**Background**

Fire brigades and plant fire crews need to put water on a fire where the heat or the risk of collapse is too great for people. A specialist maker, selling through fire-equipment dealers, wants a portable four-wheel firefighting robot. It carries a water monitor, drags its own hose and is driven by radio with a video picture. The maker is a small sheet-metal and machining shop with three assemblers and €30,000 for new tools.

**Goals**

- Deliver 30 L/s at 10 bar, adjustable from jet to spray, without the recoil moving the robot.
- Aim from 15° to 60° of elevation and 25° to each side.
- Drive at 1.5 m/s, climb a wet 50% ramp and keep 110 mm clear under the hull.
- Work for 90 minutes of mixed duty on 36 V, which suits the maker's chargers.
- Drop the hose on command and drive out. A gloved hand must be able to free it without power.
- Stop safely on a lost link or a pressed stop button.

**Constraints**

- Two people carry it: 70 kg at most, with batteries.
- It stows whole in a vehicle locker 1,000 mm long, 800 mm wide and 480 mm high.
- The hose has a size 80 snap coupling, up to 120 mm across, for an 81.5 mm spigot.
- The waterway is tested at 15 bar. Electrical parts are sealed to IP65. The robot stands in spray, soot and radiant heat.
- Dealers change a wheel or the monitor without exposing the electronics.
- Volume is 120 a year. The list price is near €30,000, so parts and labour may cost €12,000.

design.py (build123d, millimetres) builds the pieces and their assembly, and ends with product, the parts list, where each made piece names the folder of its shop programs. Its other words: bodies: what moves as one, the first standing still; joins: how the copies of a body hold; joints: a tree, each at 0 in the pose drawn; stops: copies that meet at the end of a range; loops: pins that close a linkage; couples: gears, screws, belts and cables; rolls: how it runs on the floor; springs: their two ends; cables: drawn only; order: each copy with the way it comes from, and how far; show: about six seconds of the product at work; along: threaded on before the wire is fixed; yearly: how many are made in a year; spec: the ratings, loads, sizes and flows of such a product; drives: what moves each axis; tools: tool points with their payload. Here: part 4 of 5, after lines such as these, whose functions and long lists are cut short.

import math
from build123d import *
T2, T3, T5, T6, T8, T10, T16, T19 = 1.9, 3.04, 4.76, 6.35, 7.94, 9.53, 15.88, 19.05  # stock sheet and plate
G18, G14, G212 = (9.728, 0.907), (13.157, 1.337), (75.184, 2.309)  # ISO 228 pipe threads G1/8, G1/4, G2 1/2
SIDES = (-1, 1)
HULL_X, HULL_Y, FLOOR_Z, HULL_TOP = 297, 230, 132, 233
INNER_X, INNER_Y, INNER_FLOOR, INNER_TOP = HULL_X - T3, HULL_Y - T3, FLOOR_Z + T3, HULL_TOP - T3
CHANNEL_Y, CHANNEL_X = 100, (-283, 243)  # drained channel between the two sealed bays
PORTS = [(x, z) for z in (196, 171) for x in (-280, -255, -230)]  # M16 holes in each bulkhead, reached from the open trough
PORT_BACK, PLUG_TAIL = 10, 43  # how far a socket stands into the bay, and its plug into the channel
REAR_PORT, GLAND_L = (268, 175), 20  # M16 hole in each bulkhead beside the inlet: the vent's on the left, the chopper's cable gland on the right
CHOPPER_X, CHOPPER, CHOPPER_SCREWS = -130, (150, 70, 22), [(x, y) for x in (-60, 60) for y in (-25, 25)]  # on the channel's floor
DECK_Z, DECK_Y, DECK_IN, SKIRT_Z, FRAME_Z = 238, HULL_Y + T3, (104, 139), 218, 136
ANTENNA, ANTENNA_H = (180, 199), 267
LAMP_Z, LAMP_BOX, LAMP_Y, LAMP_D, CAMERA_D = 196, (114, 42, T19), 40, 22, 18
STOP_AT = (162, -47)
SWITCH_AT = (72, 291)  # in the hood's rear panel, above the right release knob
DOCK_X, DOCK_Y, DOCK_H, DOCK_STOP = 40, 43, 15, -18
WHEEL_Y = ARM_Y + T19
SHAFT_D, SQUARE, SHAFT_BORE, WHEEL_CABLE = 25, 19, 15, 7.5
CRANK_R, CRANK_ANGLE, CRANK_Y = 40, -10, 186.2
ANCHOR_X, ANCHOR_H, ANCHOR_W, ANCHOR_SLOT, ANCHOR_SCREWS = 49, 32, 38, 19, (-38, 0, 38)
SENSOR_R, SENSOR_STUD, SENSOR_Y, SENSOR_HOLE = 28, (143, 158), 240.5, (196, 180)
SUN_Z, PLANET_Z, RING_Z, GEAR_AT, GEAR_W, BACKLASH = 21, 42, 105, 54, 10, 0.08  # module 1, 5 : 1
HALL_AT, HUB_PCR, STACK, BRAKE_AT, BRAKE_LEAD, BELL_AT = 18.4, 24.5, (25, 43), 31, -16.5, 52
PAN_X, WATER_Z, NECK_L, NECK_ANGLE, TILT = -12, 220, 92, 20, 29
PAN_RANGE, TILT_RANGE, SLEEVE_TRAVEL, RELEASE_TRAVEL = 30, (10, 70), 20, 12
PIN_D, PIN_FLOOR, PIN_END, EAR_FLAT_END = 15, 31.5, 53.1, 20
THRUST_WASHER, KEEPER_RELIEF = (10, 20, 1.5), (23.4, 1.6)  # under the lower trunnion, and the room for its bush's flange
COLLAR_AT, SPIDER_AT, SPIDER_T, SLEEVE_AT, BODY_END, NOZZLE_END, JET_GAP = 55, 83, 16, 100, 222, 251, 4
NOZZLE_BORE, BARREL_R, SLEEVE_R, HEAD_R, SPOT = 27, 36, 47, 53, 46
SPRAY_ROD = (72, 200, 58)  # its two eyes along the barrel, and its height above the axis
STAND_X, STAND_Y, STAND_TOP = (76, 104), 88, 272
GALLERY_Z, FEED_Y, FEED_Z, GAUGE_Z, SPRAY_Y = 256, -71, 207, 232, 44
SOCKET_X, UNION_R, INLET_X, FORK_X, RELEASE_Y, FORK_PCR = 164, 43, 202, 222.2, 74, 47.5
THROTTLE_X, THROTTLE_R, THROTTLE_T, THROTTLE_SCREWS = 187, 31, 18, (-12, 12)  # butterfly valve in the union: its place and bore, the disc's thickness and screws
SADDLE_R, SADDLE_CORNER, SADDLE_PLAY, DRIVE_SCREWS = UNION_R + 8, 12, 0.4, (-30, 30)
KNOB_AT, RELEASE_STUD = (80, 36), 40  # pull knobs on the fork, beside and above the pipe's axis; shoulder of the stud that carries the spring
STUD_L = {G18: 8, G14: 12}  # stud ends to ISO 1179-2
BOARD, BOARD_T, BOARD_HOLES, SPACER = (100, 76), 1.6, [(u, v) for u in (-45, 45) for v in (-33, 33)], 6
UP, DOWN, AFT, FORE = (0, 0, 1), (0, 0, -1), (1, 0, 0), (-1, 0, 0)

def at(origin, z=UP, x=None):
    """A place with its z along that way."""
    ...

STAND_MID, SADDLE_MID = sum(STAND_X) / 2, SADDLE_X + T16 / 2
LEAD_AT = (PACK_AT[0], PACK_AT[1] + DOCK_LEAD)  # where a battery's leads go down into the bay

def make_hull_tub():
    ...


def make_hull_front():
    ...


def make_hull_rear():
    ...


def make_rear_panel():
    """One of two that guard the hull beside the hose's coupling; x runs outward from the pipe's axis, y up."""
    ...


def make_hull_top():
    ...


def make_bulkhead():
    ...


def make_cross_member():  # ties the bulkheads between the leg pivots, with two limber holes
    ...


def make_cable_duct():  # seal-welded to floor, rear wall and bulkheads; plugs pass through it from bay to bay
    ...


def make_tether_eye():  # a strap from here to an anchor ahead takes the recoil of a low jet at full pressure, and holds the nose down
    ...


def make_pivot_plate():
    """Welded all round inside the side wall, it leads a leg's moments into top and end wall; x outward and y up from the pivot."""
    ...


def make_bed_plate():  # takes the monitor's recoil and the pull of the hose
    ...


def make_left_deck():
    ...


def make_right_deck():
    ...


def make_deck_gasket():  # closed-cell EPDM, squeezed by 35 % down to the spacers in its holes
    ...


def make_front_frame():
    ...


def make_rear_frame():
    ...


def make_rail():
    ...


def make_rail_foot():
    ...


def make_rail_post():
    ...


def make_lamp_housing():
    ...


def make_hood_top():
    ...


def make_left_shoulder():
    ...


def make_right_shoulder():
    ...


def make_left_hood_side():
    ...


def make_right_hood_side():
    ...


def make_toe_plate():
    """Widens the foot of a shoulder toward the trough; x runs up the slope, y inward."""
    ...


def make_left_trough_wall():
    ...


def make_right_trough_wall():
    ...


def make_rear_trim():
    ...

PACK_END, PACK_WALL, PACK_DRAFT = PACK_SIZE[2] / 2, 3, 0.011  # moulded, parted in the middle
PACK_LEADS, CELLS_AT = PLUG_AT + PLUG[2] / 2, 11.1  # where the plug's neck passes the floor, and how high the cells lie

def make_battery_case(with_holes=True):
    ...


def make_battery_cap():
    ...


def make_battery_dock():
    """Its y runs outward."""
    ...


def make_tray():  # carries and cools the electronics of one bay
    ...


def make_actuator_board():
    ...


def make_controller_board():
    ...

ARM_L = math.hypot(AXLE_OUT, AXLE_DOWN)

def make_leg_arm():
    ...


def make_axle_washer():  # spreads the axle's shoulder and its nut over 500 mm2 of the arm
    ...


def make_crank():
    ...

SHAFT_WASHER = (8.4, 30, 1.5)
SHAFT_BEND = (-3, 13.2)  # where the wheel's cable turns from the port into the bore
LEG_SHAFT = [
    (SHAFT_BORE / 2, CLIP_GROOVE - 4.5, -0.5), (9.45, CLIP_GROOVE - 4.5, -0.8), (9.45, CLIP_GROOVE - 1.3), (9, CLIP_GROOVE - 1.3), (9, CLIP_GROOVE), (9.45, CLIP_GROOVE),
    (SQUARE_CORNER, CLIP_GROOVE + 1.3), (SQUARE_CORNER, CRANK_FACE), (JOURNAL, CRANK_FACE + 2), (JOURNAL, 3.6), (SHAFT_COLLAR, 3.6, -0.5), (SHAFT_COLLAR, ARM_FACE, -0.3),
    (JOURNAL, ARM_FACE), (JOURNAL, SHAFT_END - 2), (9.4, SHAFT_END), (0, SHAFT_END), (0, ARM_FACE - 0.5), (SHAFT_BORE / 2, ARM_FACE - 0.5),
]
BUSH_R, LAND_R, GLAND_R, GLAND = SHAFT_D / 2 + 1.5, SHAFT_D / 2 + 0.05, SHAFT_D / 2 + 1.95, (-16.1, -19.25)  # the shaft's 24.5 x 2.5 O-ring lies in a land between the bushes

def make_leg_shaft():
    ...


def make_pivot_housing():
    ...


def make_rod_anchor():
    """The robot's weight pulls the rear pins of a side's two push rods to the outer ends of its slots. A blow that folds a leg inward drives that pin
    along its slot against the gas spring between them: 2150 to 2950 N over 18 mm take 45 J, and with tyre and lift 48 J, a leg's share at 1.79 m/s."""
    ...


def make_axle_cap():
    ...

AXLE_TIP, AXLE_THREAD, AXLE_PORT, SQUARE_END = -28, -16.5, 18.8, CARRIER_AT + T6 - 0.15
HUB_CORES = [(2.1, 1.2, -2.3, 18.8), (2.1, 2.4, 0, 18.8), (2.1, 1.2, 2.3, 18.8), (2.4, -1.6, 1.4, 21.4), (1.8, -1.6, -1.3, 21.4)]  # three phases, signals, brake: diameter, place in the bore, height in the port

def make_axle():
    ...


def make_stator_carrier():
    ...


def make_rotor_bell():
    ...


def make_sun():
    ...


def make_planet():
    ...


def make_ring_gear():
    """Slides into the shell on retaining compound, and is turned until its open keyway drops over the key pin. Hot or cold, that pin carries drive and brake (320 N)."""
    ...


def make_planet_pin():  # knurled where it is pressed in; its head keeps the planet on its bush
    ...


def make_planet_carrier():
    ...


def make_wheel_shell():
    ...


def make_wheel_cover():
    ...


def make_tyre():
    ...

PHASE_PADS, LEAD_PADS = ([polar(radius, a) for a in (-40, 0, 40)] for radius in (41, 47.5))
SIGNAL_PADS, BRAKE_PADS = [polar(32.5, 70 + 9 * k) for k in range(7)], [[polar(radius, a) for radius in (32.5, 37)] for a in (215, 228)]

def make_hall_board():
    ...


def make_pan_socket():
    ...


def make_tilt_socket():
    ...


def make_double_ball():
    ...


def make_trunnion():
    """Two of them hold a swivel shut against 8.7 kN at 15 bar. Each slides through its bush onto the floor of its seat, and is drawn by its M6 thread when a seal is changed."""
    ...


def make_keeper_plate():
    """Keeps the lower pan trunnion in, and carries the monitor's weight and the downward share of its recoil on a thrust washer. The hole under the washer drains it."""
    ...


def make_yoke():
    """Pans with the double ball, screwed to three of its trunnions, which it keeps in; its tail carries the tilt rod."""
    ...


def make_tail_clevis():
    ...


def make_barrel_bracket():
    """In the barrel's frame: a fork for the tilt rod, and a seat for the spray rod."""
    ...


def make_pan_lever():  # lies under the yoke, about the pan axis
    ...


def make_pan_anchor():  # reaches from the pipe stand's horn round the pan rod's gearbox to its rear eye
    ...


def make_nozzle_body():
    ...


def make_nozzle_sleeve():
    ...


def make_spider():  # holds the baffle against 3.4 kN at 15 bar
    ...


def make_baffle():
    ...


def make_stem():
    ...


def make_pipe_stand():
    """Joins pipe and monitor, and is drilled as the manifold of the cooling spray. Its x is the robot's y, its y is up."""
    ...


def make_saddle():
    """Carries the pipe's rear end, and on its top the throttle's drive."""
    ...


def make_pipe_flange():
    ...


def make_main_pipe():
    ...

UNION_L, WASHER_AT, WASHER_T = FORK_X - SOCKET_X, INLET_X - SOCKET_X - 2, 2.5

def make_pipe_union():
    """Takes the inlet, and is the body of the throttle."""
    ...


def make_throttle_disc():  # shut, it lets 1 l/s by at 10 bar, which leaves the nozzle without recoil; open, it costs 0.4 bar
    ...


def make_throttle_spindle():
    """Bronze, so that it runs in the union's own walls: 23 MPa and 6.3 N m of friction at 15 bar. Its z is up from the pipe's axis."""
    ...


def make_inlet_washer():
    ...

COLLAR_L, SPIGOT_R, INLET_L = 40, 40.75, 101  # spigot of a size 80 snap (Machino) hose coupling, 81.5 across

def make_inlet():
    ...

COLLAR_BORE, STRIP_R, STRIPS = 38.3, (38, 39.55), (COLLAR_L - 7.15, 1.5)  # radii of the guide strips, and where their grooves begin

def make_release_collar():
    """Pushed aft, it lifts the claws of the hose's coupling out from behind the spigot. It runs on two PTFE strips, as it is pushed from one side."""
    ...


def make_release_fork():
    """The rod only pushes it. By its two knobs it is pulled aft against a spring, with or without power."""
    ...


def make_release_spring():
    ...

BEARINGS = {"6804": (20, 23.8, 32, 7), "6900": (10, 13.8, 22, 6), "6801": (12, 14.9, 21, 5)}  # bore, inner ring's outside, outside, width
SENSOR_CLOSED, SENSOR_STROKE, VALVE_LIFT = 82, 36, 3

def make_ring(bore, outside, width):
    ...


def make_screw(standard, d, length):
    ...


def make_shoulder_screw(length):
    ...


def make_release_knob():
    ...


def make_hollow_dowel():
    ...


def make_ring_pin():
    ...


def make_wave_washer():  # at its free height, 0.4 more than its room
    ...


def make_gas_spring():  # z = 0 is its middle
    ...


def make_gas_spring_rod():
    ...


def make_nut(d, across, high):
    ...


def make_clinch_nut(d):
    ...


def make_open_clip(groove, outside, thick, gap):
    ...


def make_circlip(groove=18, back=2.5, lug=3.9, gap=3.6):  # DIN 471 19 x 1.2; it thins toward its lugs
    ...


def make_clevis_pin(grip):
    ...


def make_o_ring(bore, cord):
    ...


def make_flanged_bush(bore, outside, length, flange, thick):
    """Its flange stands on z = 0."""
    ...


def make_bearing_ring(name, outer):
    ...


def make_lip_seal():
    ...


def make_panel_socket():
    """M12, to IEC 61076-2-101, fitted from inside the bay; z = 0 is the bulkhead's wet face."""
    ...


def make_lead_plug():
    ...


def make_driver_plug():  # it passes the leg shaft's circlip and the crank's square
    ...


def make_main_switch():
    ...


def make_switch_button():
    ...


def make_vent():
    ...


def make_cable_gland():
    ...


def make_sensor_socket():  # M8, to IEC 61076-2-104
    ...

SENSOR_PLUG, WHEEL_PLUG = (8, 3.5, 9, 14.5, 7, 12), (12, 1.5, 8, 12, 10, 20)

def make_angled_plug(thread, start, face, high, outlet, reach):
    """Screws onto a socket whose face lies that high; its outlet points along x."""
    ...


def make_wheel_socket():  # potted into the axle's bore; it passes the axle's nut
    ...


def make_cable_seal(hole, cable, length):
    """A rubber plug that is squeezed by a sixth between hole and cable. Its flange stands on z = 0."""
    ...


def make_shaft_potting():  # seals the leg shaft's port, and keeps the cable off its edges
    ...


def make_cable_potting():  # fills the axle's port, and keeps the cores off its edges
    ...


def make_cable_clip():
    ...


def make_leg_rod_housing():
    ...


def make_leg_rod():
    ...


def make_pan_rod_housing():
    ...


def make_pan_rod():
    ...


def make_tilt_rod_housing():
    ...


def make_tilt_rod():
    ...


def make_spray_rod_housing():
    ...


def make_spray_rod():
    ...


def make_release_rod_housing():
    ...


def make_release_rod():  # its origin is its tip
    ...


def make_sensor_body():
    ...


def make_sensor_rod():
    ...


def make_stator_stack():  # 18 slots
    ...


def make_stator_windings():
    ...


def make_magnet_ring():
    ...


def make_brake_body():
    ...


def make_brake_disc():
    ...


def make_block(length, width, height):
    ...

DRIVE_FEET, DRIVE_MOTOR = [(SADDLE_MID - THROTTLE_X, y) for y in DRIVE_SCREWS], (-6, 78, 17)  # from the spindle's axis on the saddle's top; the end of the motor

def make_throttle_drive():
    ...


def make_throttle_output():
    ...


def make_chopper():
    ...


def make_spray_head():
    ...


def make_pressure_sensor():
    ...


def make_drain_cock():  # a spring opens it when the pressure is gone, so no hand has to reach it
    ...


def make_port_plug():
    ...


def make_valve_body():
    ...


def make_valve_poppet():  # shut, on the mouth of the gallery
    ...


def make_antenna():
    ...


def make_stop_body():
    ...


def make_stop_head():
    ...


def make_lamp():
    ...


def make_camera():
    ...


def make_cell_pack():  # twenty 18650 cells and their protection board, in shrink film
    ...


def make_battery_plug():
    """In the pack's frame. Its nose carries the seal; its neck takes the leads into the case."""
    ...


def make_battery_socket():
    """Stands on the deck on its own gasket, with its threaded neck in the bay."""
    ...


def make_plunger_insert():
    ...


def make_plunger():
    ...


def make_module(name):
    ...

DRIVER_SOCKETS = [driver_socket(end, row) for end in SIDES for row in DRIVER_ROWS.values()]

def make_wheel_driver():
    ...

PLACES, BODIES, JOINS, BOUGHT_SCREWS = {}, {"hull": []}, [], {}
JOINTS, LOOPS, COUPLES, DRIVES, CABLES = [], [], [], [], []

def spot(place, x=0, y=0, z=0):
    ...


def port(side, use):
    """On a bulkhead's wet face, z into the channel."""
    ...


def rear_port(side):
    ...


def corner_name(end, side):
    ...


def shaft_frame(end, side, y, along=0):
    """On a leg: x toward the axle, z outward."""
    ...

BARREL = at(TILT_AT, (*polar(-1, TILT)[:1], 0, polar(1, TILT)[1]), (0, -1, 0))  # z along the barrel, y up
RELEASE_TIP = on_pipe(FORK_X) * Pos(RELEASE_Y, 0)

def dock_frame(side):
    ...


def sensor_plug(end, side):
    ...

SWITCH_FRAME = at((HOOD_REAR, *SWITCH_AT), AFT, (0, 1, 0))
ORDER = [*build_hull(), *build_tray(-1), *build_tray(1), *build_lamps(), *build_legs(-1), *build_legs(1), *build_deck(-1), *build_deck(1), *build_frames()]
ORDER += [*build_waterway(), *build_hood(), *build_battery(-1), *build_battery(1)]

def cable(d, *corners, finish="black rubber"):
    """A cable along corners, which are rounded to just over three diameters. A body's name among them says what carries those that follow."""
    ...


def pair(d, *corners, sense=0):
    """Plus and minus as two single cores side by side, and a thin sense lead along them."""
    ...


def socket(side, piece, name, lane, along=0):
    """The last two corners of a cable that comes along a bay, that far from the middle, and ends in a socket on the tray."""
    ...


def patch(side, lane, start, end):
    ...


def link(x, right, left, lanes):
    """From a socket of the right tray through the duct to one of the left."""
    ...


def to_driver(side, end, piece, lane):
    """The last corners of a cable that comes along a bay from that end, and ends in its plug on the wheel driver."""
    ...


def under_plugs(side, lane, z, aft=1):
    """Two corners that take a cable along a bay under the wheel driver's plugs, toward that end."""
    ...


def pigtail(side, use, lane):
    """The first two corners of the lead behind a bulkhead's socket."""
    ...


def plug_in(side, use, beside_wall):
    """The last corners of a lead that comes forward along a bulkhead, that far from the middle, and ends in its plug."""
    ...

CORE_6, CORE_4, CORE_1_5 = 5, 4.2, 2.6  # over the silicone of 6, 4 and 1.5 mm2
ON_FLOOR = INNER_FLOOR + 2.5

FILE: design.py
def wire_corner(end, side):
    corner, which = corner_name(end, side), "front" if end < 0 else "rear"
    leg, hub = f"leg {corner}", shaft_frame(end, side, WHEEL_Y, ARM_L)
    on_hub, on_shaft = (lambda x, z: spot(hub, x, 0, z)), (lambda x, z: spot(shaft_frame(end, side, HULL_Y), x, 0, z))
    in_cap, behind_arm = AXLE_TIP - WHEEL_PLUG[3], HULL_Y + SHAFT_BEND[1] - WHEEL_Y
    way_in = [on_hub(-WHEEL_PLUG[5], in_cap), on_hub(-30, in_cap), on_hub(-53, behind_arm), on_shaft(*SHAFT_BEND), on_shaft(SHAFT_BEND[0], -14), on_shaft(0, -38), on_shaft(0, LEG_SHAFT[0][1] - 0.5)]
    cable(WHEEL_CABLE, leg, *way_in, "hull", on_shaft(0, 151.5 - HULL_Y), *to_driver(side, end, "Motor plug", 159.2))  # 3 x 1.5, 2 x 0.25 and 7 x 0.14 mm2
    on_board = lambda pad, d: (*pad, HALL_AT - d / 2 - 0.05)
    ends = [[(13.5, y, z), on_board((20, 1.4 * y), d), on_board((28, 3 * y), d), on_board(pad, d)] for (d, _, y, z), pad in zip(HUB_CORES, LEAD_PADS)]
    ends += [[(18.4, 1.4, 21.4), (17.4, 11.6, 15.5), on_board(SIGNAL_PADS[3], 2.4)], [(16.6, -1.3, 21.4), (16, -10, 16.4), on_board((0, -20), 1.8), on_board(BRAKE_PADS[1][1], 1.8)]]
    for (d, x, y, z), corners, colour in zip(HUB_CORES, ends, ("blue", "blue", "blue", "grey", "red")):
        cable(d, leg, *(spot(hub, *p) for p in ((x, y, AXLE_TIP + 6), (x, y, z), *corners)), finish=f"{colour} plastic")
    cable(1.8, leg, on_hub(BRAKE_LEAD, BRAKE_AT), on_hub(BRAKE_LEAD, HALL_AT - 1), spot(hub, *on_board(BRAKE_PADS[0][0], 1.8)), finish="red plastic")
    for winding in PHASE_PADS:
        cable(2.1, leg, spot(hub, *winding, HALL_AT + BOARD_T), spot(hub, *winding, STACK[0] - 3), finish="copper")
    rod = PLACES["Leg rod housing"][CORNERS.index(corner)]
    x, _, z = spot(rod, 6, 0, 48)
    lane, last = (147, 147) if end < 0 else (153, 149 if side < 0 else 144)
    cable(4, f"push rod {corner} housing", (x, side * (CRANK_Y - 20.6), z), "hull", (x, side * lane, z), *under_plugs(side, lane, z, -1)[1 : 1 + end], *socket(side, "Actuator board", f"{which} leg", last))
    root, plug = spot(PLACES["Potentiometer body"][CORNERS.index(corner)], 0, 0, 18), sensor_plug(end, side)
    outlet = spot(plug, SENSOR_PLUG[5], 0, SENSOR_PLUG[3])
    cable(3, f"sensor {corner} housing", (root[0], side * SENSOR_Y, root[2] + 6), (root[0], *outlet[1:]), "hull", outlet)
    lane, over_rod = 162 + side if end > 0 else 164, 12
    inside = [spot(plug, z=-T3 - 8), spot(plug, z=-T3 - 14), *((end * SENSOR_HOLE[0], side * y, SENSOR_HOLE[1] + over_rod) for y in (200, lane))]
    cable(3, *inside, *socket(side, "Actuator board", f"{which} sensor", lane if end > 0 else 155))


def wire_bays():
    actuators, controller = (lambda name: ("Actuator board", name)), (lambda name: ("Controller board", name))
    for side in SIDES:
        for end in SIDES:
            wire_corner(end, side)
        # The deck's two leads have slack to lift it
        (x, y), last = ANTENNA, socket(side, "Radio", "antenna", 142)
        cable(3, (x, side * y, DECK_Z - 10), (x, side * y, 215), (x + 40, side * 172, 226), (x + 40, side * 144, 226), (last[0][0], side * 144, 226), *last)
        (x, y), last = LEAD_AT, socket(side, "Pack terminal", "pack", 143) if side < 0 else socket(side, "Pack selector", "right pack", 143)
        pair(CORE_4, (x, side * y, DECK_Z - 10), (x, side * y, 172), (284, side * 166, 172), (284, side * 166, 218), *last, sense=2.4)
        pack = dock_frame(side) * at((0, 0, DOCK_H), (0, 1, 0), FORE)
        for d, x, z, colour in ((CORE_4, -2.2, 0, "red rubber"), (CORE_4, 2.2, 0, "black rubber"), (2.4, 0, 3, "grey rubber")):
            cable(d, spot(pack, x, CELLS_AT, PACK_LEADS + z), spot(pack, x, PACK_WALL + 1, PACK_LEADS + z), finish=colour)
        cable(3, *pigtail(side, "lamp", 142), *socket(side, *actuators("lamp"), 144))
    # 36 V
    pair(CORE_4, *link(279, socket(1, "Pack selector", "left pack", 143), socket(-1, "Pack terminal", "link", 138), (143, 139)), sense=2.4)
    pair(CORE_6, *patch(1, 145, ("Pack selector", "out"), ("Fuse holder", "in")))
    pair(CORE_6, *patch(1, 151, ("Fuse holder", "contactor"), ("Contactor", "in")))
    pair(CORE_6, *socket(1, "Contactor", "right", 151)[::-1], *to_driver(1, 1, "Bus plug", 149))
    pair(CORE_6, *link(284, socket(1, "Contactor", "left", 168), to_driver(-1, 1, "Bus plug", 157), (157, 142)))
    pair(CORE_1_5, spot(rear_port(1), z=-8), spot(rear_port(1), z=CHANNEL_Y - 117), (260, 128, 216), (180, 144, 220), *socket(1, "Contactor", "chopper", 154))
    pair(CORE_1_5, *patch(1, 144, ("Fuse holder", "converter"), ("Converter", "in")))
    start, last = pigtail(1, "main switch", 144), socket(1, "Pack selector", "switch", 144)
    cable(3, *start, (start[1][0], 144, ON_FLOOR), (last[0][0], 144, ON_FLOOR), *last)
    # 24 V
    pair(CORE_1_5, *patch(1, 144, ("Converter", "out"), ("Contactor", "24 V in")))
    pair(CORE_1_5, *socket(1, "Contactor", "24 V right", 149)[::-1], *under_plugs(1, 143, 166, -1), *socket(1, *actuators("supply"), 143))
    pair(CORE_1_5, *link(290, socket(1, "Contactor", "24 V left", 160), socket(-1, *controller("supply"), 142, 4), (163, 146)))
    pair(CORE_1_5, *link(260, socket(1, "Converter", "logic", 143), socket(-1, *controller("supply"), 161, -4), (148, 158)))
    pair(CORE_1_5, *socket(-1, *controller("actuators"), 128)[::-1], *under_plugs(-1, 150, 145, -1), *socket(-1, *actuators("supply"), 149))
    cable(3, *link(256, socket(1, "Contactor", "coil", 161), socket(-1, *controller("coil"), 138), (136, 160)), finish="yellow rubber")
    cable(3, *patch(1, 137, actuators("radio"), ("Radio", "supply")))
    cable(3, *socket(-1, *controller("radio"), 139)[::-1], *under_plugs(-1, 139, 170, -1), *socket(-1, "Radio", "supply", 139))
    # CAN, one line from the left driver through the right one to the pack selector; the left driver and the selector end it with 120 ohm
    for side in SIDES:
        cable(3, *socket(side, *actuators("CAN out"), 146)[::-1], *to_driver(side, -1, "Bus plug", 146))
    start, last = socket(-1, *controller("left CAN"), 145)[::-1], socket(-1, *actuators("CAN in"), 145)
    cable(4, *start, (start[1][0] - 30, start[1][1], ON_FLOOR), (last[0][0] + 30, last[0][1], ON_FLOOR), *last)
    right = socket(1, *actuators("CAN in"), 141)
    cable(4, *link(252, [*under_plugs(1, 140, 156, -1), *right], socket(-1, *controller("right CAN"), 145), (141, 137)))
    last = [(x, y + 4, z) for x, y, z in to_driver(1, 1, "Bus plug", 156)]  # beside the supply's two cores
    cable(3, *socket(1, "Pack selector", "CAN", 156)[::-1], (200, 156, 155), *last)
    # Behind the bulkheads' sockets
    for side, use, end, lane in ((-1, "tilt", actuators("axis 3"), 137), (-1, "spray", actuators("axis 4"), 138), (1, "pan", actuators("axis 3"), 138), (1, "release", actuators("axis 4"), 133), (1, "camera", ("Radio", "camera"), 150)):
        cable(4, *pigtail(side, use, lane), *socket(side, *end, lane))
    cable(4, *pigtail(1, "throttle", 144), (-200, 160, 177), *socket(1, *actuators("throttle"), 144))
    for use, lane in (("stop", 139), ("valve", 134), ("pressure", 130)):
        start, last = pigtail(-1, use, lane), socket(-1, *controller(use), lane)
        cable(4, *start, (start[1][0] + 15, -lane, ON_FLOOR), (last[0][0] - 30, -lane, ON_FLOOR), *last, finish="yellow rubber" if use == "stop" else "black rubber")


def wire_channel():
    for side in SIDES:
        x, _, z = spot(port(side, "lamp"))
        loop = [(-HULL_X, LAMP_Y, z), (x - 2, LAMP_Y, z), (x + 4, LAMP_Y, z + 26), (x + 4, 16, z + 26), (x, 16, z)]
        cable(3, *((u, side * y, w) for u, y, w in loop), spot(port(side, "lamp"), z=PLUG_TAIL))
    cable(4, (16 - HULL_X, 0, LAMP_Z), spot(port(1, "camera"), z=CHANNEL_Y), spot(port(1, "camera"), z=PLUG_TAIL))
    high, low = PORTS[0][1], PORTS[-1][1]
    on_rod = lambda *p: spot(PLACES["Tilt rod housing"][0], *p)
    cable(
        4, "tilt housing", on_rod(24, -17, 29), on_rod(24, -40, 29), "pan", (62, -34, 318), (PAN_X + 14, -14, 300), (PAN_X - 2, -34, 298), "hull", (PAN_X + 14, -62, 299), (22, -78, 296), (22, -78, high),
        *plug_in(-1, "tilt", 78),
    )
    on_barrel = lambda *p: spot(BARREL, *p)
    cable(
        4, "tilt", on_barrel(15, SPRAY_ROD[2] + 18, SPRAY_ROD[0] + 21), on_barrel(30, SPRAY_ROD[2] + 18, SPRAY_ROD[0] + 21), on_barrel(32, 52, 36), on_barrel(32, 74, -4), "pan", (PAN_X - 26, -24, 300),
        (PAN_X - 4, -42, 303), "hull", (PAN_X + 10, -70, 303), (14, -84, 296), (14, -84, high), *plug_in(-1, "spray", 84),
    )
    x, y, z = spot(PLACES["Pan rod housing"][0], 14, -16.5, 30)
    cable(4, "pan housing", (x, y, z), "hull", (x, y, 246), (x, 84, 246), (x, 84, low), *plug_in(1, "pan", 84))
    x, y, z = THROTTLE_X + DRIVE_MOTOR[0], DRIVE_MOTOR[1] - 10, WATER_Z + SADDLE_R + DRIVE_MOTOR[2] - 13
    cable(4, (x, y, z), (x, y, 250), (x, 56, 225), (x, 56, 183), (140, 94, 183), (60, 94, 183), *plug_in(1, "throttle", 70)[1:])
    cable(4, spot(SWITCH_FRAME, z=-26), (208, *SWITCH_AT), (208, 91, 250), (208, 94, high), *plug_in(1, "main switch", 94))
    x, y, z = CHOPPER_X + CHOPPER[0] / 2, 25, INNER_FLOOR + 8
    cable(6, (x, y, z), (x + 30, y, z), (50, 94, 152), (140, 94, 152), (195, 60, REAR_PORT[1]), spot(rear_port(1), z=GLAND_L + 20), spot(rear_port(1), z=-8))
    cable(4, (140, RELEASE_Y, WATER_Z - 14), (140, RELEASE_Y, 190), (140, 94, low), *plug_in(1, "release", 94))
    x, y = STOP_AT
    cable(4, (x, y - 7.5, 284), (x, -80, 284), (52, -80, 284), (52, -80, low), *plug_in(-1, "stop", 80), finish="yellow rubber")
    cable(4, (STAND_MID - 14, -116, GALLERY_Z), (60, -116, GALLERY_Z), (60, -88, GALLERY_Z), (60, -88, low), *plug_in(-1, "valve", 88))
    cable(4, (STAND_X[1] + 54, FEED_Y, GAUGE_Z), (175, FEED_Y, GAUGE_Z), (175, -94, low), *plug_in(-1, "pressure", 94))


CORNERS = [corner_name(end, side) for side in SIDES for end in SIDES]
wire_bays()
wire_channel()


def copies(piece, shape):
    return [place * shape for place in PLACES[piece]]


if __name__ == "__main__":
    assembly = Compound(children=[
        *copies("Hull tub", make_hull_tub()),  # Hull tub
        *copies("Bed plate", make_bed_plate()),  # Bed plate
        *copies("Bulkhead", make_bulkhead()),  # Bulkhead
        *copies("Cross member", make_cross_member()),  # Cross member
        *copies("Cable duct", make_cable_duct()),  # Cable duct
        *copies("Tether eye", make_tether_eye()),  # Tether eye
        *copies("Pivot plate", make_pivot_plate()),  # Pivot plate
        *copies("Hull front", make_hull_front()),  # Hull front
        *copies("Hull rear", make_hull_rear()),  # Hull rear
        *copies("Hull top", make_hull_top()),  # Hull top
        *copies("Clinch nut M4", make_clinch_nut(4)),  # Clinch nut M4
        *copies("Clinch nut M5", make_clinch_nut(5)),  # Clinch nut M5
        *copies("Panel socket", make_panel_socket()),  # Panel socket
        *copies("Socket nut", make_nut(16, 19, 3)),  # Socket nut
        *copies("Sensor socket", make_sensor_socket()),  # Sensor socket
        *copies("Sensor socket nut", make_nut(8, 10, 2.5)),  # Sensor socket nut
        *copies("Main switch", make_main_switch()),  # Main switch
        *copies("Main switch button", make_switch_button()),  # Main switch button
        *copies("Main switch nut", make_nut(16, 19, 3)),  # Main switch nut
        *copies("Vent", make_vent()),  # Vent
        *copies("Vent nut", make_nut(16, 19, 3)),  # Vent nut
        *copies("Cable gland", make_cable_gland()),  # Cable gland
        *copies("Cable gland nut", make_nut(16, 19, 3)),  # Cable gland nut
        *copies("Brake chopper", make_chopper()),  # Brake chopper
        *copies("Sealing washer M4", make_ring(4.5, 8, 1)),  # Sealing washer M4
        *copies("Sealing washer M6", make_ring(6.7, 11, 1)),  # Sealing washer M6
        *copies("Tray", make_tray()),  # Tray
        *copies("Board spacer", make_ring(3.2, 6, SPACER)),  # Board spacer
        *copies("Actuator board", make_actuator_board()),  # Actuator board
        *copies("Button screw M3x12", make_screw("ISO7380", 3, 12)),  # Button screw M3x12
        *copies("Controller board", make_controller_board()),  # Controller board
        *copies("Radio", make_module("Radio")),  # Radio
        *copies("Button screw M4x8", make_screw("ISO7380", 4, 8)),  # Button screw M4x8
        *copies("Wheel driver", make_wheel_driver()),  # Wheel driver
        *copies("Motor plug", make_driver_plug()),  # Motor plug
        *copies("Bus plug", make_driver_plug()),  # Bus plug
        *copies("Converter", make_module("Converter")),  # Converter
        *copies("Contactor", make_module("Contactor")),  # Contactor
        *copies("Fuse holder", make_module("Fuse holder")),  # Fuse holder
        *copies("Pack selector", make_module("Pack selector")),  # Pack selector
        *copies("Pack terminal", make_module("Pack terminal")),  # Pack terminal
        *copies("Lamp housing", make_lamp_housing()),  # Lamp housing
        *copies("Lamp", make_lamp()),  # Lamp
        *copies("Camera", make_camera()),  # Camera
        *copies("Button screw M4x10", make_screw("ISO7380", 4, 10)),  # Button screw M4x10
        *copies("Rod anchor", make_rod_anchor()),  # Rod anchor
        *copies("Gas spring", make_gas_spring()),  # Gas spring
        *copies("Gas spring rod", make_gas_spring_rod()),  # Gas spring rod
        *copies("Pivot housing", make_pivot_housing()),  # Pivot housing
        *copies("Shaft O-ring", make_o_ring(24.5, 2.5)),  # Shaft O-ring
        *copies("Pivot bush", make_flanged_bush(SHAFT_D, 2 * BUSH_R, 16.5, 35, 1.5)),  # Pivot bush
        *copies("Pivot O-ring", make_o_ring(65, 2)),  # Pivot O-ring
        *copies("Leg rod housing", make_leg_rod_housing()),  # Leg rod housing
        *copies("Leg rod", make_leg_rod()),  # Leg rod
        *copies("Clevis pin 8x38", make_clevis_pin(ANCHOR_W)),  # Clevis pin 8x38
        *copies("E-clip", make_open_clip(6, 12, 0.7, 5.3)),  # E-clip
        *copies("Crank", make_crank()),  # Crank
        *copies("Clevis pin 8x20", make_clevis_pin(20)),  # Clevis pin 8x20
        *copies("Potentiometer body", make_sensor_body()),  # Potentiometer body
        *copies("Potentiometer rod", make_sensor_rod()),  # Potentiometer rod
        *copies("Leg shaft", make_leg_shaft()),  # Leg shaft
        *copies("Shaft cable seal", make_cable_seal(SHAFT_BORE, WHEEL_CABLE, 10)),  # Shaft cable seal
        *copies("Shaft potting", make_shaft_potting()),  # Shaft potting
        *copies("Shaft circlip", make_circlip()),  # Shaft circlip
        *copies("Stud washer", make_ring(5.3, 10, 1)),  # Stud washer
        *copies("Leg arm", make_leg_arm()),  # Leg arm
        *copies("Axle", make_axle()),  # Axle
        *copies("Stator carrier", make_stator_carrier()),  # Stator carrier
        *copies("Stator stack", make_stator_stack()),  # Stator stack
        *copies("Stator windings", make_stator_windings()),  # Stator windings
        *copies("Hall board", make_hall_board()),  # Hall board
        *copies("Encoder reader", make_block(6, 10, 2.8)),  # Encoder reader
        *copies("Brake body", make_brake_body()),  # Brake body
        *copies("Brake disc", make_brake_disc()),  # Brake disc
        *copies("Rotor bell", make_rotor_bell()),  # Rotor bell
        *copies("Magnet ring", make_magnet_ring()),  # Magnet ring
        *copies("Sun gear", make_sun()),  # Sun gear
        *copies("Bearing 6801 inner", make_bearing_ring("6801", outer=False)),  # Bearing 6801 inner
        *copies("Bearing 6801 outer", make_bearing_ring("6801", outer=True)),  # Bearing 6801 outer
        *copies("Planet carrier", make_planet_carrier()),  # Planet carrier
        *copies("Wheel shell", make_wheel_shell()),  # Wheel shell
        *copies("Ring gear", make_ring_gear()),  # Ring gear
        *copies("Wheel cover", make_wheel_cover()),  # Wheel cover
        *copies("Planet gear", make_planet()),  # Planet gear
        *copies("Planet bush", make_ring(8, 12, GEAR_W)),  # Planet bush
        *copies("Planet pin", make_planet_pin()),  # Planet pin
        *copies("Wheel socket", make_wheel_socket()),  # Wheel socket
        *copies("Wheel plug", make_angled_plug(*WHEEL_PLUG)),  # Wheel plug
        *copies("Cable potting", make_cable_potting()),  # Cable potting
        *copies("Brake lead bush", make_cable_seal(4, 2, 5.8)),  # Brake lead bush
        *copies("Button screw M3x8", make_screw("ISO7380", 3, 8)),  # Button screw M3x8
        *copies("Button screw M3x20", make_screw("ISO7380", 3, 20)),  # Button screw M3x20
        *copies("Bearing 6900 inner", make_bearing_ring("6900", outer=False)),  # Bearing 6900 inner
        *copies("Bearing 6900 outer", make_bearing_ring("6900", outer=True)),  # Bearing 6900 outer
        *copies("Ring pin", make_ring_pin()),  # Ring pin
        *copies("Wave washer", make_wave_washer()),  # Wave washer
        *copies("Tyre", make_tyre()),  # Tyre
        *copies("Bearing 6804 inner", make_bearing_ring("6804", outer=False)),  # Bearing 6804 inner
        *copies("Bearing 6804 outer", make_bearing_ring("6804", outer=True)),  # Bearing 6804 outer
        *copies("Lip seal", make_lip_seal()),  # Lip seal
        *copies("Encoder ring", make_ring(60, 72, 1.5)),  # Encoder ring
        *copies("Cover O-ring", make_o_ring(110.7, 2)),  # Cover O-ring
        *copies("Button screw M3x10", make_screw("ISO7380", 3, 10)),  # Button screw M3x10
        *copies("Axle nut", make_nut(14, 21, 7)),  # Axle nut
        *copies("Axle washer", make_axle_washer()),  # Axle washer
        *copies("Axle cap", make_axle_cap()),  # Axle cap
        *copies("Cap screw M4x35", make_screw("ISO4762", 4, 35)),  # Cap screw M4x35
        *copies("Cable clip", make_cable_clip()),  # Cable clip
        *copies("Shoulder screw", make_shoulder_screw(12)),  # Shoulder screw
        *copies("Sensor plug", make_angled_plug(*SENSOR_PLUG)),  # Sensor plug
        *copies("Shaft washer", make_ring(*SHAFT_WASHER)),  # Shaft washer
        *copies("Button screw M8x12", make_screw("ISO7380", 8, 12)),  # Button screw M8x12
        *copies("Pipe stand", make_pipe_stand()),  # Pipe stand
        *copies("Pipe flange", make_pipe_flange()),  # Pipe flange
        *copies("Main pipe", make_main_pipe()),  # Main pipe
        *copies("Pipe union", make_pipe_union()),  # Pipe union
        *copies("Spray valve", make_valve_body()),  # Spray valve
        *copies("Valve poppet", make_valve_poppet()),  # Valve poppet
        *copies("Pan socket", make_pan_socket()),  # Pan socket
        *copies("Port plug", make_port_plug()),  # Port plug
        *copies("Pressure sensor", make_pressure_sensor()),  # Pressure sensor
        *copies("Drain cock", make_drain_cock()),  # Drain cock
        *copies("Flange O-ring", make_o_ring(67.5, 2.5)),  # Flange O-ring
        *copies("Double ball", make_double_ball()),  # Double ball
        *copies("Tilt socket", make_tilt_socket()),  # Tilt socket
        *copies("Yoke", make_yoke()),  # Yoke
        *copies("Pan lever", make_pan_lever()),  # Pan lever
        *copies("Pan rod housing", make_pan_rod_housing()),  # Pan rod housing
        *copies("Pan rod", make_pan_rod()),  # Pan rod
        *copies("Clevis pin 8x16", make_clevis_pin(16)),  # Clevis pin 8x16
        *copies("Button screw M6x16", make_screw("ISO7380", 6, 16)),  # Button screw M6x16
        *copies("Tail clevis", make_tail_clevis()),  # Tail clevis
        *copies("Swivel O-ring", make_o_ring(83, 3)),  # Swivel O-ring
        *copies("Trunnion bush", make_flanged_bush(PIN_D, PIN_D + 2, 9, 23, 1)),  # Trunnion bush
        *copies("Trunnion", make_trunnion()),  # Trunnion
        *copies("Hollow dowel", make_hollow_dowel()),  # Hollow dowel
        *copies("Button screw M6x30", make_screw("ISO7380", 6, 30)),  # Button screw M6x30
        *copies("Nozzle O-ring", make_o_ring(59.5, 2.5)),  # Nozzle O-ring
        *copies("Button screw M6x25", make_screw("ISO7380", 6, 25)),  # Button screw M6x25
        *copies("Keeper plate", make_keeper_plate()),  # Keeper plate
        *copies("Thrust washer", make_ring(*THRUST_WASHER)),  # Thrust washer
        *copies("Nozzle body", make_nozzle_body()),  # Nozzle body
        *copies("Spider", make_spider()),  # Spider
        *copies("Sleeve O-ring", make_o_ring(66.8, 3)),  # Sleeve O-ring
        *copies("Baffle stem", make_stem()),  # Baffle stem
        *copies("Baffle", make_baffle()),  # Baffle
        *copies("Cap screw M10x150", make_screw("ISO4762", 10, 150)),  # Cap screw M10x150
        *copies("Nozzle sleeve", make_nozzle_sleeve()),  # Nozzle sleeve
        *copies("Button screw M5x8", make_screw("ISO7380", 5, 8)),  # Button screw M5x8
        *copies("Barrel bracket", make_barrel_bracket()),  # Barrel bracket
        *copies("Button screw M5x16", make_screw("ISO7380", 5, 16)),  # Button screw M5x16
        *copies("Rod spacer", make_ring(5.3, 10, SPRAY_ROD[2] - 4 - SPOT)),  # Rod spacer
        *copies("Spray rod housing", make_spray_rod_housing()),  # Spray rod housing
        *copies("Spray rod", make_spray_rod()),  # Spray rod
        *copies("Button screw M5x25", make_screw("ISO7380", 5, 25)),  # Button screw M5x25
        *copies("Cap screw M8x50", make_screw("ISO4762", 8, 50)),  # Cap screw M8x50
        *copies("Pan anchor", make_pan_anchor()),  # Pan anchor
        *copies("Cap screw M8x40", make_screw("ISO4762", 8, 40)),  # Cap screw M8x40
        *copies("Throttle disc", make_throttle_disc()),  # Throttle disc
        *copies("Throttle spindle", make_throttle_spindle()),  # Throttle spindle
        *copies("Spindle O-ring", make_o_ring(10.5, 2)),  # Spindle O-ring
        *copies("Button screw M5x12", make_screw("ISO7380", 5, 12)),  # Button screw M5x12
        *copies("Throttle drive", make_throttle_drive()),  # Throttle drive
        *copies("Throttle drive output", make_throttle_output()),  # Throttle drive output
        *copies("Button screw M6x20", make_screw("ISO7380", 6, 20)),  # Button screw M6x20
        *copies("Spray head", make_spray_head()),  # Spray head
        *copies("Saddle", make_saddle()),  # Saddle
        *copies("Inlet washer", make_inlet_washer()),  # Inlet washer
        *copies("Release rod housing", make_release_rod_housing()),  # Release rod housing
        *copies("Release rod", make_release_rod()),  # Release rod
        *copies("Guide strip", make_open_clip(2 * STRIP_R[0], 2 * STRIP_R[1], 4, 2)),  # Guide strip
        *copies("Inlet", make_inlet()),  # Inlet
        *copies("Release collar", make_release_collar()),  # Release collar
        *copies("Release fork", make_release_fork()),  # Release fork
        *copies("Cap screw M6x40", make_screw("ISO4762", 6, 40)),  # Cap screw M6x40
        *copies("Release spring", make_release_spring()),  # Release spring
        *copies("Release stud", make_shoulder_screw(RELEASE_STUD)),  # Release stud
        *copies("Release knob", make_release_knob()),  # Release knob
        *copies("Button screw M8x25", make_screw("ISO7380", 8, 25)),  # Button screw M8x25
        *copies("Left deck", make_left_deck()),  # Left deck
        *copies("Rail foot", make_rail_foot()),  # Rail foot
        *copies("Rail post", make_rail_post()),  # Rail post
        *copies("Rail", make_rail()),  # Rail
        *copies("Battery dock", make_battery_dock()),  # Battery dock
        *copies("Plunger insert", make_plunger_insert()),  # Plunger insert
        *copies("Antenna", make_antenna()),  # Antenna
        *copies("Antenna nut", make_nut(16, 19, 4)),  # Antenna nut
        *copies("Battery socket", make_battery_socket()),  # Battery socket
        *copies("Battery socket nut", make_nut(16, 19, 4)),  # Battery socket nut
        *copies("Deck gasket", make_deck_gasket()),  # Deck gasket
        *copies("Gasket spacer", make_ring(4.3, 8, DECK_Z - T3 - HULL_TOP)),  # Gasket spacer
        *copies("Right deck", make_right_deck()),  # Right deck
        *copies("Front frame", make_front_frame()),  # Front frame
        *copies("Rear frame", make_rear_frame()),  # Rear frame
        *copies("Rear panel", make_rear_panel()),  # Rear panel
        *copies("Hood top", make_hood_top()),  # Hood top
        *copies("Left shoulder", make_left_shoulder()),  # Left shoulder
        *copies("Left trough wall", make_left_trough_wall()),  # Left trough wall
        *copies("Toe plate", make_toe_plate()),  # Toe plate
        *copies("Left hood side", make_left_hood_side()),  # Left hood side
        *copies("Right shoulder", make_right_shoulder()),  # Right shoulder
        *copies("Right trough wall", make_right_trough_wall()),  # Right trough wall
        *copies("Right hood side", make_right_hood_side()),  # Right hood side
        *copies("Stop button", make_stop_body()),  # Stop button
        *copies("Stop button head", make_stop_head()),  # Stop button head
        *copies("Rear trim", make_rear_trim()),  # Rear trim
        *copies("Stop button nut", make_nut(22, 27, 5)),  # Stop button nut
        *copies("Tilt rod housing", make_tilt_rod_housing()),  # Tilt rod housing
        *copies("Tilt rod", make_tilt_rod()),  # Tilt rod
        *copies("Clevis pin 8x32", make_clevis_pin(32)),  # Clevis pin 8x32
        *copies("Clevis pin 8x26", make_clevis_pin(26)),  # Clevis pin 8x26
        *copies("Lead plug", make_lead_plug()),  # Lead plug
        *copies("Battery case", make_battery_case()),  # Battery case
        *copies("Battery plug", make_battery_plug()),  # Battery plug
        *copies("Cell pack", make_cell_pack()),  # Cell pack
        *copies("Battery cap", make_battery_cap()),  # Battery cap
        *copies("Battery plunger", make_plunger()),  # Battery plunger
    ])


# ---------------------------------------------------------------- product
SHEET, BAR, STAINLESS = "aluminium 5052-H32", "aluminium 6061-T6", "stainless steel 304"
BLACK, ORANGE = "#26262a paint", "#f57c1f paint"
MADE = [  # material, finish, pieces
    (SHEET, BLACK, ["Hull tub", "Hull front", "Hull rear", "Hull top", "Bulkhead", "Cross member", "Bed plate", "Cable duct", "Tether eye", "Pivot plate", "Rear panel"]),
    (SHEET, BLACK, ["Hood top", "Left hood side", "Right hood side", "Left trough wall", "Right trough wall", "Toe plate"]),
    (SHEET, ORANGE, ["Left deck", "Right deck", "Front frame", "Rear frame", "Left shoulder", "Right shoulder", "Rear trim"]),
    (BAR, ORANGE, ["Rail", "Rail foot", "Rail post"]),
    (BAR, "#1f1f22 anodised", [
        "Lamp housing", "Leg arm", "Axle cap", "Pan socket", "Keeper plate", "Tail clevis", "Barrel bracket", "Pan anchor", "Nozzle body", "Nozzle sleeve", "Spider", "Baffle", "Pipe stand", "Saddle",
    ]),
    (BAR, "#d9121a anodised", ["Double ball", "Tilt socket"]),
    (BAR, "aluminium", ["Tray", "Pivot housing", "Rod anchor", "Stator carrier", "Rotor bell", "Wheel shell", "Wheel cover"]),
    (STAINLESS, "stainless steel", ["Baffle stem", "Pipe flange", "Main pipe", "Pipe union", "Release fork", "Release spring", "Axle washer", "Pan lever"]),
    ("structural steel S355", BLACK, ["Yoke"]),
    ("stainless steel 303", "stainless steel", ["Trunnion", "Throttle disc"]),
    ("alloy steel 42CrMo4", "nickel", ["Leg shaft", "Axle"]),
    ("alloy steel 42CrMo4", "blackened steel", ["Sun gear", "Planet pin"]),
    ("steel C45", "blackened steel", ["Ring gear"]),
    ("structural steel S355", "zinc steel", ["Crank", "Planet carrier"]),
    ("phosphor bronze", "bronze", ["Throttle spindle"]),
    ("brass C360", "brass", ["Inlet", "Release collar"]),
    ("acetal (POM)", "white plastic", ["Planet gear"]),
    ("rubber CR", "#303032 rubber", ["Tyre"]),
    ("rubber EPDM", "black rubber", ["Inlet washer"]),
    ("foam", "black rubber", ["Deck gasket"]),
    ("ASA", "#f5e614 plastic", ["Battery case"]),
    ("ASA", "#2b2b2e plastic", ["Battery cap", "Battery dock"]),
    ("FR4", "green", ["Hall board", "Actuator board", "Controller board"]),
]


def thread(male, size, start, end, x=0, y=0):
    return {"male": male, "d": size[0], "pitch": size[1], "from": [x, y, start], "to": [x, y, end]}


def unit(name, material, finish, grams, *threads):
    return {"bought": name, "material": material, "finish": finish, "grams": grams, **({"threads": list(threads)} if threads else {})}


def rustless(name):
    return {"bought": name, "material": "stainless steel A2", "finish": "stainless steel"}


def o_ring(size):
    return {"bought": f"ORING {size}", "material": "rubber NBR", "finish": "black rubber"}


HUB_MOTOR = "frameless outer-rotor brushless motor 106 x 18, 36 V 250 W, 1.5 N m, 4 N m peak"
BRAKE = "twin-disc spring-applied brake 3 N m, 24 V 10 W, 56 x 17"
ENCODER = "magnetic encoder ring and reader 72, bore 60"
LEG_UNIT = "electric linear actuator 24 V 48 W, 3000 N, 4 mm/s, stroke 50, self-locking, end switches"
TILT_UNIT = "electric linear actuator 24 V 36 W, 1500 N, 6 mm/s, stroke 65, self-locking, end switches, potentiometer, IP67"
SPRAY_UNIT = "miniature electric linear actuator 24 V 12 W, 400 N, 5 mm/s, stroke 20, self-locking, end switches, IP67"
RELEASE_UNIT = "inline electric linear actuator 24 V 12 W, 400 N, 5 mm/s, stroke 12, self-locking, end switches, IP67"

PAN_UNIT = "electric linear actuator 24 V 36 W, 1500 N, 7 mm/s, stroke 45, self-locking, end switches, potentiometer, IP67"
THROTTLE_UNIT = "quarter-turn valve actuator 24 V 12 W, 10 N m, 90 degrees in 4 s, self-locking worm, position control on CAN, IP67"
GAS_SPRING = "nitrogen gas spring 25 x 80, stroke 25, charged to 2150 N"
GLAND_UNIT = "cable gland M16 x 1.5 for a 6 mm cable, IP68"
SENSOR = "linear potentiometer 5 kohm with eyes, stroke 36, IP67"
VALVE = "pilot-operated cartridge solenoid valve 2/2 for water, 24 V 8 W, 16 bar, M16 x 1.5"
STOP = "emergency stop button 22 mm, 24 mm head with guard, twist release, 2 NC, IP67"
SOCKET_UNIT, SENSOR_UNIT = "rear-mounted M12 panel socket with leads, M16 x 1.5, 8 poles, IP68", "rear-mounted M8 panel socket with leads, 3 poles, IP67"
SWITCH = "latching push-button switch 16 mm, 48 V 2 A, IP67"
VENT = "pressure-equalising membrane vent M16 x 1.5, IP68"
DOCK_SOCKET = "sealed blind-mate battery connector 48 V 30 A, 2 power and 2 sense poles, IP67, panel socket with gasket"
ANTENNA_UNIT = "glass-fibre antenna 26 x 267 with M16 bulkhead mount"
M16 = (16, 1.5)
PIECES = {name: {"folder": name.lower().replace(" ", "_"), "material": material, "finish": finish} for material, finish, names in MADE for name in names}
PIECES |= {name: rustless(f"{standard} M{d}x{length}") for name, (standard, d, length) in BOUGHT_SCREWS.items()}
PIECES |= {f"Bearing {size} {ring}": {"bought": f"BEARING {size}"} for size in BEARINGS for ring in ("inner", "outer")}
PIECES |= {f"Clevis pin 8x{grip}": unit(f"grooved clevis pin 8 x {grip}", "stainless steel", "stainless steel", 3 + grip * 0.4) for grip in (16, 20, 26, 32, ANCHOR_W)}
PIECES |= {
    "Clinch nut M4": rustless("CLINCH M4"),
    "Clinch nut M5": rustless("CLINCH M5"),
    "Plunger insert": {"bought": "INSERT M6x6"},
    "E-clip": rustless("DIN6799 6"),
    "Axle nut": rustless("ISO4035 M14x1.5"),
    "Stud washer": rustless("ISO7089 M5"),
    "Ring pin": {"bought": "ISO2338 3x6"},
    "Pivot O-ring": o_ring("65x2"),
    "Spindle O-ring": o_ring("10.5x2"),
    "Shaft O-ring": o_ring("24.5x2.5"),
    "Cover O-ring": o_ring("110.7x2"),
    "Flange O-ring": o_ring("67.5x2.5"),
    "Swivel O-ring": o_ring("83x3"),
    "Nozzle O-ring": o_ring("59.5x2.5"),
    "Sleeve O-ring": o_ring("66.8x3"),
    "Shaft circlip": unit("shaft circlip DIN 471 19 x 1.2", "spring steel", "blackened steel", 1.3) | {"flexible": True},
    "Shaft washer": unit("penny washer 8.4 x 30 x 1.5", "stainless steel", "blackened steel", 8),
    "Thrust washer": unit("composite thrust washer 10 x 20 x 1.5", "bronze and PTFE", "bronze", 3),
    "Sealing washer M4": unit("bonded sealing washer M4, 4.5 x 8 x 1", "stainless steel", "stainless steel", 0.2),
    "Sealing washer M6": unit("bonded sealing washer M6, 6.7 x 11 x 1", "stainless steel", "stainless steel", 0.4),
    "Wave washer": unit("wave washer 10.2 x 13.6 x 0.3, 1.15 high, 100 N/mm", "spring steel", "blackened steel", 0.15) | {"flexible": True},
    "Gas spring": unit(GAS_SPRING, "steel", "blackened steel", 130),
    "Gas spring rod": unit(GAS_SPRING, "steel", "chrome", 60),
    "Shoulder screw": unit("shoulder screw ISO 7379 6 x 12, M5", "stainless steel", "stainless steel", 7, thread(True, (5, 0.8), 0, -9.5)),
    "Release stud": unit("shoulder screw ISO 7379 6 x 40, M5", "stainless steel", "stainless steel", 13, thread(True, (5, 0.8), 0, -9.5)),
    "Release knob": unit("pull knob 22 mm on a 36 mm stem, M6", "stainless steel and phenolic", "black plastic", 22, thread(True, (6, 1), 0, -T5)),
    "Hollow dowel": unit("hollow dowel 8 x 6.3 x 14", "stainless steel", "stainless steel", 2),
    "Board spacer": unit("spacer sleeve 3.2 x 6 x 6", "aluminium", "aluminium", 0.3),
    "Rod spacer": unit("spacer sleeve 5.3 x 10 x 8", "aluminium", "black paint", 1.2),
    "Pivot bush": unit("flanged composite bush 25 x 28 x 16.5", "steel, bronze and PTFE", "bronze", 20),
    "Trunnion bush": unit("flanged composite bush 15 x 17 x 9", "bronze and PTFE", "bronze", 5),
    "Planet bush": unit("sintered bush 8 x 12 x 10", "sintered bronze", "bronze", 4),
    "Lip seal": unit("rotary shaft seal 20 x 30 x 4", "rubber NBR", "black rubber", 4),
    "Guide strip": unit("PTFE guide strip 4 x 1.55 for a 76 mm rod", "PTFE", "dark grey plastic", 3) | {"flexible": True},
    "Gasket spacer": unit("spacer washer 4.3 x 8 x 2", "aluminium", "aluminium", 0.2),
    "Sensor socket": unit(SENSOR_UNIT, "brass", "nickel", 6, thread(True, (8, 1), -T3, 9)),
    "Sensor socket nut": unit(SENSOR_UNIT, "brass", "nickel", 1, thread(False, (8, 1), 0, 2.5)),
    "Sensor plug": unit("moulded angled M8 plug, 3 poles, IP67", "TPU and brass", "black plastic", 6, thread(False, (8, 1), *SENSOR_PLUG[1:3])),
    "Shaft cable seal": unit("rubber cable bush for a 15 mm hole, cable 7.5", "rubber EPDM", "black rubber", 2.5),
    "Brake lead bush": unit("rubber cable bush for a 4 mm hole, cable 2", "rubber EPDM", "black rubber", 0.1),
    "Cable potting": unit("silicone potting compound", "silicone", "grey rubber", 0.5),
    "Shaft potting": unit("silicone potting compound", "silicone", "grey rubber", 1),
    "Wheel socket": unit("hub motor connector M12, 3 poles of 20 A and 9 of 1 A, IP67, socket with leads", "PA6 and brass", "nickel", 6, thread(True, (12, 1), 0, WHEEL_PLUG[2])),
    "Wheel plug": unit("hub motor connector M12, 3 poles of 20 A and 9 of 1 A, IP67, moulded angled plug", "TPU and brass", "black plastic", 10, thread(False, (12, 1), *WHEEL_PLUG[1:3])),
    "Cable clip": unit("nylon P-clip 8 mm", "PA6", "black plastic", 0.7),
    "Panel socket": unit(SOCKET_UNIT, "brass", "nickel", 18, thread(True, M16, -T3, 5), thread(False, (12, 1), -2, 5)),
    "Socket nut": unit(SOCKET_UNIT, "brass", "nickel", 3, thread(False, M16, 0, 3)),
    "Lead plug": unit("moulded M12 plug, IP68", "TPU and brass", "black plastic", 14, thread(True, (12, 1), 5, -1)),
    "Main switch": unit(SWITCH, "stainless steel", "stainless steel", 14, thread(True, (16, 1), 0, -20)),
    "Main switch button": unit(SWITCH, "stainless steel", "stainless steel", 2),
    "Main switch nut": unit(SWITCH, "brass", "nickel", 3, thread(False, (16, 1), 0, 3)),
    "Vent": unit(VENT, "PA6", "black plastic", 5, thread(True, M16, 0, -8)),
    "Vent nut": unit(VENT, "PA6", "black plastic", 1, thread(False, M16, 0, 3)),
    "Cable gland": unit(GLAND_UNIT, "brass", "nickel", 18, thread(True, M16, 0, -8)),
    "Cable gland nut": unit(GLAND_UNIT, "brass", "nickel", 3, thread(False, M16, 0, 3)),
    "Motor plug": unit("hub motor connector M12, 3 poles of 20 A and 9 of 1 A, IP67, field-attachable straight plug with crimp contacts", "TPU and brass", "black plastic", 12, thread(True, (12, 1), 0, -6)),
    "Bus plug": unit("hybrid connector M12, 2 poles of 30 A and 3 for CAN, keyed apart from the motors', straight plug", "TPU and brass", "grey plastic", 12, thread(True, (12, 1), 0, -6)),
    "Antenna": unit(ANTENNA_UNIT, "glass fibre", "#222225 paint", 240, thread(True, M16, 0, -10)),
    "Antenna nut": unit(ANTENNA_UNIT, "brass", "nickel", 4, thread(False, M16, 0, 4)),
    "Stop button": unit(STOP, "PA6", "#e8151b plastic", 40, thread(True, (22, 1.5), 0, -16)),
    "Stop button head": unit(STOP, "PA6", "#e8151b plastic", 8),
    "Stop button nut": unit(STOP, "PA6", "grey plastic", 3, thread(False, (22, 1.5), 0, 5)),
    "Stator stack": unit(HUB_MOTOR, "laminated silicon steel", "steel", 350),
    "Stator windings": unit(HUB_MOTOR, "copper", "copper", 210),
    "Magnet ring": unit(HUB_MOTOR, "steel ring with neodymium magnets", "nickel", 360),
    "Brake body": unit(BRAKE, "steel", "zinc steel", 200),
    "Brake disc": unit(BRAKE, "friction lining", "dark grey plastic", 18),
    "Encoder ring": unit(ENCODER, "bonded ferrite", "dark grey plastic", 8),
    "Encoder reader": unit(ENCODER, "epoxy", "black plastic", 1),
    "Leg rod housing": unit(LEG_UNIT, "aluminium and zinc", "aluminium", 680),
    "Leg rod": unit(LEG_UNIT, "stainless steel", "chrome", 240),
    "Tilt rod housing": unit(TILT_UNIT, "aluminium and zinc", "#1c1c1e paint", 620),
    "Tilt rod": unit(TILT_UNIT, "stainless steel", "chrome", 140),
    "Spray rod housing": unit(SPRAY_UNIT, "aluminium", "#1c1c1e paint", 240),
    "Spray rod": unit(SPRAY_UNIT, "stainless steel", "chrome", 35),
    "Release rod housing": unit(RELEASE_UNIT, "aluminium", "black paint", 240, thread(False, (6, 1), 0, 14)),
    "Release rod": unit(RELEASE_UNIT, "stainless steel", "chrome", 33, thread(False, (5, 0.8), 0, -12)),
    "Pan rod housing": unit(PAN_UNIT, "aluminium and zinc", "#1c1c1e paint", 520),
    "Pan rod": unit(PAN_UNIT, "stainless steel", "chrome", 70),
    "Throttle drive": unit(THROTTLE_UNIT, "aluminium and steel", "black paint", 340),
    "Throttle drive output": unit(THROTTLE_UNIT, "stainless steel", "stainless steel", 27),
    "Potentiometer body": unit(SENSOR, "aluminium", "#3a3a3d paint", 30),
    "Potentiometer rod": unit(SENSOR, "stainless steel", "chrome", 12),
    "Spray valve": unit(VALVE, "stainless steel", "black plastic", 160, thread(True, M16, 0, -9)),
    "Valve poppet": unit(VALVE, "stainless steel", "stainless steel", 12),
    "Spray head": unit("full-cone spray nozzle G1/4, 3 mm", "brass", "brass", 18, thread(True, G14, 0, -STUD_L[G14])),
    "Pressure sensor": unit("pressure transmitter G1/4, 0 to 25 bar, 5 V", "stainless steel", "stainless steel", 70, thread(True, G14, 0, -STUD_L[G14])),
    "Drain cock": unit("automatic drain valve G1/4, 16 bar, opens under 0.3 bar", "brass", "nickel", 50, thread(True, G14, 0, -STUD_L[G14])),
    "Port plug": unit("screw plug DIN 908 G1/8 with seal", "stainless steel", "stainless steel", 6, thread(True, G18, 0, -STUD_L[G18])),
    "Lamp": unit("LED lamp module 22 mm, 24 V 3 W, IP68", "aluminium and glass", "white plastic", 15),
    "Camera": unit("bullet camera 18 mm, 9 to 30 V, 1.5 W, IP68", "aluminium and glass", "black paint", 30),
    "Cell pack": unit("lithium-ion pack 10S2P 36 V 7 Ah, 20 A, with protection board, 25 A fuse and thermistor", "18650 cells", "blue plastic", 1020),
    "Battery plug": unit("sealed blind-mate battery connector 48 V 30 A, 2 power and 2 sense poles, IP67, plug with lip seal", "PA6, silicone and brass", "black plastic", 10),
    "Battery socket": unit(DOCK_SOCKET, "PA6 and brass", "black plastic", 14, thread(True, M16, 0, -10)),
    "Battery socket nut": unit(DOCK_SOCKET, "brass", "nickel", 4, thread(False, M16, 0, 4)),
    "Battery plunger": unit("index plunger M6, pin 3, travel 9", "stainless steel", "black plastic", 7, thread(True, (6, 1), 0, -8)),
    "Radio": unit("data and video radio module 24 V 6 W", "aluminium", "blue paint", 130),
    "Wheel driver": unit(
        "dual brushless servo driver 24 to 48 V, 2 x 15 A, 30 A peak, settable supply and braking current, two brake outputs, two bus sockets in parallel for supply and CAN, switchable 120 ohm terminator",
        "aluminium", "black paint", 420,
        *({"male": False, "d": 12, "pitch": 1, "from": spot(p), "to": spot(p, z=-7)} for p in DRIVER_SOCKETS),
    ),
    "Brake chopper": unit("potted brake chopper with resistor, on at 45 V, 3.3 ohm, 200 W, 600 W for 10 s, IP67", "aluminium", "aluminium", 430, *(thread(False, (4, 0.7), 0, 9, *p) for p in CHOPPER_SCREWS)),
    "Converter": unit("DC converter 36 V to 24 V, 15 A, current-limited", "aluminium", "aluminium", 290),
    "Contactor": unit("two-pole DC contactor 80 A with precharge stage, coil 24 V 3 W with suppressor", "PBT and copper", "black plastic", 130),
    "Fuse holder": unit("two-way blade fuse holder 58 V: 40 A for the wheels, 15 A for the converter", "PA6 and copper", "black plastic", 35),
    "Pack selector": unit("dual-battery switch 60 V, 2 x 30 A, back-to-back MOSFETs that conduct both ways, with soft start, pack sense and enable inputs, status on isolated CAN with a 120 ohm terminator", "aluminium", "black paint", 90),
    "Pack terminal": unit("pluggable terminal block 60 V 40 A, 4 poles", "PA6 and copper", "grey plastic", 35),
}
PIECES["Tilt socket"]["threads"] = [thread(True, G212, COLLAR_AT + 4.15, 73)]
PIECES["Nozzle body"]["threads"] = [thread(False, G212, COLLAR_AT, 70.35)]
PIECES["Inlet"]["threads"] = [thread(True, G212, 0, 16)]
PIECES["Pipe union"]["threads"] = [thread(False, G212, WASHER_AT + 4.15, UNION_L)]
INLET_MOUTH = [INLET_X + INLET_L - 4, 0, WATER_Z]


def legs(angle):
    return {f"leg {corner}": angle for corner in CORNERS}


product = {
    "name": "Portable four-wheel-drive firefighting robot",
    "yearly": 120,
    "pieces": PIECES,
    "bodies": BODIES,
    "joins": JOINS,
    "joints": JOINTS,
    "loops": LOOPS,
    "couples": COUPLES,
    "drives": DRIVES,
    "springs": [{"copy": "Release spring-1", "from": ["hand release", spot(RELEASE_TIP, z=T5)], "to": ["hose release", spot(RELEASE_TIP, z=RELEASE_STUD)]}],
    "stops": [{"joint": "hand release", "at": 0, "between": ["Release fork-1", "Release rod-1"]}, {"joint": "hand release", "at": RELEASE_TRAVEL, "between": ["Release collar-1", "Inlet-1"]}],
    "tools": [{"on": "Nozzle sleeve-1", "at": spot(BARREL, 0, 0, NOZZLE_END), "payload_kg": 1}],  # the water in the barrel
    "rolls": {"along": list(FORE), "wheels": [[f"wheel {corner}", f"Tyre-{k + 1}"] for k, corner in enumerate(CORNERS)]},
    # Supply rails
    #   36 V, 2 x 20 A: two packs of 7 Ah, each behind its own protection board and 25 A fuse, by 4 mm2 to the pack selector, which the main switch enables.
    #     It joins a pack only once their voltages match, so one never charges the other, and an empty socket is dead. A joined pack takes the wheels' braking current through it.
    #     It reports on CAN which packs are joined. Until it reports both, the controller sets the drivers to half, and to less while the rods run, so one pack gives 20 A at most.
    #   36 V drive, 2 x 15 A, as the drivers are set (half of it on one pack): 6 mm2 behind the 40 A fuse, through the contactor's first pole to both wheel drivers.
    #     The chopper hangs on the drivers' side of that pole. With full packs, an open contactor or a tripped pack it holds the rail at 45 V, under the drivers' 48:
    #     it takes 13.6 A, the drivers are set to return 2 x 6 A, and its 200 W cover a descent of 10 degrees at full speed (180 W). On steeper ones the controller slows down.
    #   24 V, 15 A: 1.5 mm2 from the converter, behind the 15 A fuse. Unswitched, it feeds the boards' logic, lamps, throttle, spray valve, radios and camera (2.5 A).
    #   24 V drive, 2 x 6.5 A at the bridges' limits: from the contactor's second pole to the right actuator board, and through the duct and the controller to the left one.
    #   5 V and 3.3 V, 1 A: made on each board. Each thin lead that a board feeds has a self-resetting fuse there.
    # Loads and inputs
    #   Hub motors (18 A peak), their brakes (0.4 A), Hall sensors and encoders: the wheel driver of their side, by one cable through shaft and leg to the plug under the axle's cap.
    #   Leg rods (2 A): bridges 1 and 2 of their side's actuator board; leg potentiometers: its analogue inputs, by the sockets in the hull's sides.
    #   Tilt rod (1.5 A, potentiometer) and spray rod (0.5 A): bridges 3 and 4 on the left, by free loops over the pan axis.
    #   Pan rod (1.5 A, potentiometer) and release rod (0.5 A): bridges 3 and 4 on the right. Throttle (0.5 A, CAN): its own socket on the right actuator board.
    #   Lamps (0.13 A): a switch on each actuator board. Spray valve (0.33 A) and pressure sensor: the controller.
    #   Left radio (commands): the controller's serial port. Right radio: the camera's video. CAN links controller, boards, pack selector and drivers.
    #   Contactor's coil (0.13 A): through one contact of the stop button and the controller's switch, in series; the button's other contact tells the controller.
    #     The button, the operator's stop, a lost link or the watchdog drops both drive rails: the brakes close, the rods hold by themselves, and the throttle falls back to 1.5 bar.
    #     Radios, camera and cooling spray stay on. The drives come back only on the operator's start command, never by freeing the button or docking a pack.
    "cables": CABLES,
    "order": ORDER,
    "show": [
        {"move": {"roll": 400}, "seconds": 1.5},
        {"move": {**legs(35), "tilt": 36}, "seconds": 1.2},
        {"move": {"pan": 30, "throttle": 90, "spray valve": VALVE_LIFT}, "seconds": 0.8},
        {"move": {"pan": -30, "spray sleeve": -SLEEVE_TRAVEL}, "seconds": 1.2},
        {"move": {**legs(0), "pan": 0, "tilt": 0, "spray sleeve": 0, "throttle": 0, "spray valve": 0}, "seconds": 1},
        {"move": {"hose release": RELEASE_TRAVEL}, "seconds": 0.4},
        {"move": {"roll": 0, "hose release": 0}, "seconds": 1},
    ],
